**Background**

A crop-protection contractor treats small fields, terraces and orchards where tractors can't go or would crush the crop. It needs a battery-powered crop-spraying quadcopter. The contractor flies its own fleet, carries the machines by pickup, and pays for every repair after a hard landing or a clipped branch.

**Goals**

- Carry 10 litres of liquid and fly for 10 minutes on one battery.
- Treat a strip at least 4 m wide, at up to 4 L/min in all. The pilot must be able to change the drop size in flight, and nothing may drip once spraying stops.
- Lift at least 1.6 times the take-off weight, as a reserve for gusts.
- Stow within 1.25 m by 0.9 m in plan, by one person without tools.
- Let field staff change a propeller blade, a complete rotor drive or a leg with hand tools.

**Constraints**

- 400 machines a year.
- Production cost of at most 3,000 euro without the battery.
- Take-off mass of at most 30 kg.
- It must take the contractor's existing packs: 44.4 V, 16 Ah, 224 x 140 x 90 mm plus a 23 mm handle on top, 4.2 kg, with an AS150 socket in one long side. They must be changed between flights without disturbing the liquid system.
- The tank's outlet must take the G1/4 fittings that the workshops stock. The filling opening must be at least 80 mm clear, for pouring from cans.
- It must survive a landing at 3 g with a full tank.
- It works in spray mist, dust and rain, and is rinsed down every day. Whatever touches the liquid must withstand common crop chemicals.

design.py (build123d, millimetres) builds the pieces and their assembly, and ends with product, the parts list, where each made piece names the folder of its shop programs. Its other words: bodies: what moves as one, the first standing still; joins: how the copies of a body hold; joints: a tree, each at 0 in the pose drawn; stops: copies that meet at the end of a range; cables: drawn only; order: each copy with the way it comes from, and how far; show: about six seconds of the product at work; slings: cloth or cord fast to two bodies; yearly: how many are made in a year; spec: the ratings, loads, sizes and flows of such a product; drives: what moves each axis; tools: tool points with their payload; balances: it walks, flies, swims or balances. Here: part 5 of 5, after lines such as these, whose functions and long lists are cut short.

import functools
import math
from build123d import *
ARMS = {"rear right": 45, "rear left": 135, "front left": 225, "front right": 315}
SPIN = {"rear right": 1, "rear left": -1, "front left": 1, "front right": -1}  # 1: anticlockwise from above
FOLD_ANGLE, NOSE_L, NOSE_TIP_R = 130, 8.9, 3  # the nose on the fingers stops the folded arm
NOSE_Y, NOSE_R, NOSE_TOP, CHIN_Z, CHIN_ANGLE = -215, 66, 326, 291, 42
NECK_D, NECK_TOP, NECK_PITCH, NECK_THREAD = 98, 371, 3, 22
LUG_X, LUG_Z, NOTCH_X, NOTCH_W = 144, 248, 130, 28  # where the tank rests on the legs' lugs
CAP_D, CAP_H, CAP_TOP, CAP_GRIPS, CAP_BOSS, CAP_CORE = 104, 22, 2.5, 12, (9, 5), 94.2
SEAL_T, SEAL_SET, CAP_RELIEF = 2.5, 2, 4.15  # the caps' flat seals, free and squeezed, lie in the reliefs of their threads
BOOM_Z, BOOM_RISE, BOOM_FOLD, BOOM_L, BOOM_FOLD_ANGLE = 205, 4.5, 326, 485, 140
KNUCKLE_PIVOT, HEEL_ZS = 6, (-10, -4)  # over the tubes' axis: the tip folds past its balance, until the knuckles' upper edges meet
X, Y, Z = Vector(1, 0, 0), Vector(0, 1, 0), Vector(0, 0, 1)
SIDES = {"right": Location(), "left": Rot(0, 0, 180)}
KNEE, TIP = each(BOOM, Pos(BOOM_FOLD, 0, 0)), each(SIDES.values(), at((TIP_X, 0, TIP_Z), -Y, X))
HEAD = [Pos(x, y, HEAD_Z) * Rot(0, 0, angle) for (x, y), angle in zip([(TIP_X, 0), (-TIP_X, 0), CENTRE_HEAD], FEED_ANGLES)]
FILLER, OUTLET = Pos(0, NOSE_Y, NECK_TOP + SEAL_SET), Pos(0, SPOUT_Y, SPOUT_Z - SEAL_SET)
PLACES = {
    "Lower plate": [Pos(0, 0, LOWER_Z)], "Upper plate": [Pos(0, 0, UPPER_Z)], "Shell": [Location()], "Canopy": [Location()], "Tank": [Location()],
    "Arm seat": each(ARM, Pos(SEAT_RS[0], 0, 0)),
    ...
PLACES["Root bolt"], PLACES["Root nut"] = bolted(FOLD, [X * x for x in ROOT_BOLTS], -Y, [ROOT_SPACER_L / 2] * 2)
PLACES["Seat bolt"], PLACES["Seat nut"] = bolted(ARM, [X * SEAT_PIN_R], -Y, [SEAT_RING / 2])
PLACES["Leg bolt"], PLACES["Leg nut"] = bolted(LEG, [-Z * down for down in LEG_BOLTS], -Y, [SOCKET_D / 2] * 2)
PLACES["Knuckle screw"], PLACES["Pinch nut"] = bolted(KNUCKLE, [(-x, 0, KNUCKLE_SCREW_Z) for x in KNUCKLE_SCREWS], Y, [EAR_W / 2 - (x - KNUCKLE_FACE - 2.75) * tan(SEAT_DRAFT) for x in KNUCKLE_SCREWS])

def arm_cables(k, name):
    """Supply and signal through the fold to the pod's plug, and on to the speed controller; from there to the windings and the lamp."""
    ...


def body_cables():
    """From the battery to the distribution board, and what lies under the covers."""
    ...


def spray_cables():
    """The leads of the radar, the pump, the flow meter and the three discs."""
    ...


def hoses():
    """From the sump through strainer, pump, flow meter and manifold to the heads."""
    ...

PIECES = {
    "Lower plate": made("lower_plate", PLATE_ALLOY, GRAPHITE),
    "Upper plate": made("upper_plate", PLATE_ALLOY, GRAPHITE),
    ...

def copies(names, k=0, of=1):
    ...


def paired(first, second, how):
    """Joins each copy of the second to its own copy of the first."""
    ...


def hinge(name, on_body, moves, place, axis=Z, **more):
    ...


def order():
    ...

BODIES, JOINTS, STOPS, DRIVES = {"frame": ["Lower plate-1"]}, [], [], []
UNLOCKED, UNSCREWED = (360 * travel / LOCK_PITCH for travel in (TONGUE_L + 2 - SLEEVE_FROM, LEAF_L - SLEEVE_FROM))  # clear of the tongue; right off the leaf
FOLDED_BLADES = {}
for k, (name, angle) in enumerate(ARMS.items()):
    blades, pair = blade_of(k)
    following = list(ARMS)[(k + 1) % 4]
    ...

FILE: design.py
for k, side in enumerate(SIDES):
    BODIES[f"{side} boom tip"] = (copies("Outer boom, Hanger face, Hanger back, Hanger screw, Stem, Drip valve, Valve tie", k, 2) + copies("Boom knuckle, Knuckle screw, Pinch nut", 2 * k + 1, 4) + copies("Boom tie", 3 * k + 2, 6)
                                  + copies("Disc driver, Head body, Head cap, Head bush, Shroud, Feed insert, Feed fitting, Disc stator, Disc motor screw", k, 3))
    JOINTS.append(hinge(f"{side} boom", "frame", f"{side} boom tip", KNEE[k] * Pos(0, 0, KNUCKLE_PIVOT), -Y, range=[0, BOOM_FOLD_ANGLE], holds_by=copies("Knuckle washer", k, 2) + copies("Boom knuckle", 2 * k + 1, 4)))
    STOPS += [{"joint": f"{side} boom", "at": end, "between": copies("Boom knuckle", k, 2)} for end in (0, BOOM_FOLD_ANGLE)]
for k, (name, carrier) in enumerate([("right", "right boom tip"), ("left", "left boom tip"), ("centre", "frame")]):
    BODIES[f"{name} spinner"] = copies("Disc rotor, Shaft seal, Disc, Disc screw", k, 3)
    JOINTS.append(hinge(f"{name} disc", carrier, f"{name} spinner", HEAD[k]))
    DRIVES.append({"joint": f"{name} disc", "by": copies("Disc stator, Disc rotor", k, 3), "rated": 0.03, "peak": 0.045, "speed": 6 * 10000})
BODIES["cap"] = copies("Filler cap, Cap seal, Vent valve, Swivel washer, Swivel screw")
JOINTS.append(hinge("filler cap", "frame", "cap", FILLER, type="screw", pitch=NECK_PITCH, range=[0, 360 * (CAP_H - CAP_TOP - SEAL_SET) / NECK_PITCH], comes_out=True))
BODIES["pump motor"] = ["Pump rotor-1"]
JOINTS.append(hinge("pump", "frame", "pump motor", PLACES["Pump rotor"][0]))
DRIVES.append({"joint": "pump", "by": ["Pump-1", "Pump rotor-1"], "rated": 0.15, "peak": 0.3, "speed": 6 * 3000})

JOINS = [*paired("Arm seat", "Inner tube", "glue"), *paired("Fold root", "Inner tube", "glue"), *paired("Fold leaf", "Tube pin", "glue"), *paired("Speed board", "Phase terminal", "solder"),
         *paired("Pod plug", "Plug ring", "press"), *paired("Outer tube", "Plug ring", "press"), *paired("Leg socket", "Leg boot", "press"), *paired("Shell", "Lead grommet", "snap"),
         *paired("Fold leaf", "Outer tube", "glue"), *paired("Motor mount", "Outer tube", "clamp"), *paired("Motor base", "Stator", "glue"), *paired("Motor base", "Bearing outer ring", "glue"),
         *paired("Motor bell", "Magnet ring", "glue"), *paired("Motor bell", "Motor shaft", "press"), *paired("Motor shaft", "Circlip", "snap"),
         *paired("Motor shaft", "Bearing inner ring", "press"),  # a push fit, j5, between the bell and the circlip
         *paired("Power board", "Arm plug", "solder"), *paired("Shell", "Grommet", "snap"), *paired("Shell", "Port cover", "glue"), *paired("Shell", "Status window", "glue"),
         *paired("Shell", "Side seal", "glue"), *paired("Shell", "Nose seal", "glue"), *paired("Status window", "Status lamp", "glue"), *paired("Mast", "Puck", "glue"),
         *paired("Controller tray", "Damping pad", "glue"), *paired("Leg box", "Lead comb", "glue"), *paired("Leg box lid", "Lid liner", "glue"), *paired("Battery tray", "Battery pad", "glue"),
         *paired("Damping pad", "Flight controller", "glue"), *paired("Upper plate", "Receiver", "glue"), ["Pump plate-1", "Disc driver-3", "glue"],  # double-sided tape, which peels off
         *paired("Inner tube", "Arm collar", "press"), *paired("Skid", "Skid sleeve", "press"), *paired("Disc rotor", "Shaft seal", "press"), *paired("Filler cap", "Cap seal", "press"),
         *paired("Inner tube", "Harness clamp", "press"), *paired("Controller case", "Lead bush", "press"), *paired("Head cap", "Head bush", "press"), *paired("Centre foot", "Foot bush", "press"),
         *paired("Tank", "Insert", "press"),
         *paired("Shroud", "Feed insert", "press"),  # knurled, and set hot
         *paired("Tank", "Filler neck", "weld"), *paired("Tank", "Outlet neck", "weld"), *paired("Filler neck", "Neck band", "snap"), *paired("Filler cap", "Vent valve", "snap"),
         *paired("Battery", "Battery strap", "tie"), *paired("Battery tray", "Battery strap", "tie"),  # cinched by hand, and closed by hooks and loops
         *paired("Battery", "Main plug", "press"),  # plugged in by hand, and held by its contacts
         *paired("Drip valve", "Valve tie", "tie"), *paired("Stem", "Valve tie", "tie"), *paired("Hanger face", "Outer boom", "clamp"), *paired("Hanger face", "Stem", "clamp"),
         *paired("Centre foot", "Centre stem", "glue"), *paired("Lower plate", "Main tie", "tie"), ["Leg-1", "Right leg tie-1", "tie"], *(["Leg-1", clip, "clamp"] for clip in copies("Box clip"))]
JOINS += [[cap, stem, "glue"] for cap, stem in zip(copies("Head cap"), copies("Stem, Centre stem"))]
JOINS += [[face, driver, "glue"] for face, driver in zip(copies("Hanger face"), copies("Disc driver"))]  # double-sided tape
JOINS += [[lens, lamp, "glue"] for lens, lamp in zip(copies("Rear lens, Front lens"), copies("Lamp board"))]
JOINS += [[f"Leg-{3 + k // 2}", tie, "tie"] for k, tie in enumerate(copies("Left leg tie"))]
for k in (0, 1):
    inner, outer, bar, skid = copies("Inner boom, Outer boom, Side bar, Skid", k, 2)
    JOINS += [[boom, tie, "tie"] for boom, tie in zip((inner, inner, outer), copies("Boom tie", k, 2))]
    JOINS += [[knuckle, boom, "clamp"] for knuckle, boom in zip(copies("Boom knuckle", k, 2), (inner, outer))]
    gripped = {8 + k: (bar, inner)} | {first_tee + j: (f"Leg-{j + 1}", tube_copy) for j in (2 * k, 2 * k + 1) for first_tee, tube_copy in ((0, skid), (4, bar))}
    JOINS += [[f"Tee half-{2 * tee + 1}", tube_copy, "clamp"] for tee, tubes in gripped.items() for tube_copy in tubes]

STOWED = {joint: angle for pose in FOLDED_BLADES.values() for joint, angle in pose.items()} | {f"{name} lock": UNLOCKED for name in ARMS}
FOLDS, TIPS = {f"{name} fold": FOLD_ANGLE for name in ARMS}, {f"{side} boom": BOOM_FOLD_ANGLE for side in SIDES}
SPRAYING = {f"{name} rotor": 2160 * spin for name, spin in SPIN.items()} | {f"{name} disc": -2880 for name in (*SIDES, "centre")} | {"pump": 2160}

product = {
    "name": "Crop-spraying quadcopter",
    "yearly": 400,
    "pieces": PIECES,
    "bodies": BODIES,
    "joins": JOINS,
    "joints": JOINTS,
    "stops": STOPS,
    "drives": DRIVES,
    "slings": [["Tether-1", "frame", "cap"]],  # a springy strip that keeps the cap
    "tools": [{"on": "Tank-1", "at": [0, 0, LUG_Z], "payload_kg": 10}],
    "balances": True,

    # A rotor lifts 61 N at 3,160 rpm and 2.1 N m, which hovers 25 kg, and 119 N at 4,400 rpm on a fresh pack.
    # 44.4 V from the 12S pack, 72 A in hover and 185 A for seconds: 8 AWG to the distribution board, then an XT60, 12 AWG and the pod's XT90 to each speed controller.
    # That measures its current on a shunt and its bridge's heat, limits at 60 A, shuts off at a stall, and feeds its motor's three phases through screw terminals.
    # 44.4 V, fused on the distribution board: at 3 A the pump (1.4 A), at 5 A the spray board, which passes it on to each disc driver through a 2 A fuse and a shunt.
    # A disc takes 0.85 A at its rated torque and 1.27 A at its peak; the spray board reports one that stalls or stops, and the flight controller then stops the pump.
    # 5 V 3 A from the distribution board: flight controller, receiver and puck. A second 5 V 0.5 A, with a fuse of its own: radar and status lamp.
    # Each speed controller makes 12 V for its gates and its lamp, and the spray board 5 V for itself and the flow meter.
    # The flight controller's harness carries the four throttle lines, those of pump and discs, the radar's serial line and the flow meter's pulses; the motors are sensorless and have no brakes.
    # Disarming by radio stops all drives; pulling the main plug isolates them.
    "cables": [*(cable for k, name in enumerate(ARMS) for cable in arm_cables(k, name)), *body_cables(), *spray_cables(), *hoses()],
    "order": order(),
    "show": [{"light": True, "seconds": 0.3}, {"move": SPRAYING, "seconds": 2.7, "steady": True},
             {"move": {joint: angle + SPRAYING.get(joint, 0) for joint, angle in STOWED.items()}, "seconds": 0.8},
             {"move": FOLDS, "seconds": 0.9}, {"move": TIPS, "seconds": 0.5}, {"move": dict.fromkeys(TIPS, 0), "seconds": 0.4}, {"move": dict.fromkeys(FOLDS, 0), "seconds": 0.7}],
    "spec": {"grams": 14300,
             "volts": 44.4, "watts": 3200, "run_hours": 0.17, "mates": [["Outlet cap-1", "G1/4"]],
             "loads": [{"on": "Propeller hub-1", "newtons": 120, "way": [0, 0, 1]}, {"on": "Tank-1", "newtons": 300, "way": [0, 0, -1]}],  # full thrust; the liquid in a landing at 3 g
             "flows": [{"of": "water", "bar": 0.02, "in": [0, NOSE_Y, NECK_TOP - 5], "out": list((PLACES["Elbow"][0] * Pos(26, 0, 17.5)).position), "bore": 8}]},
}
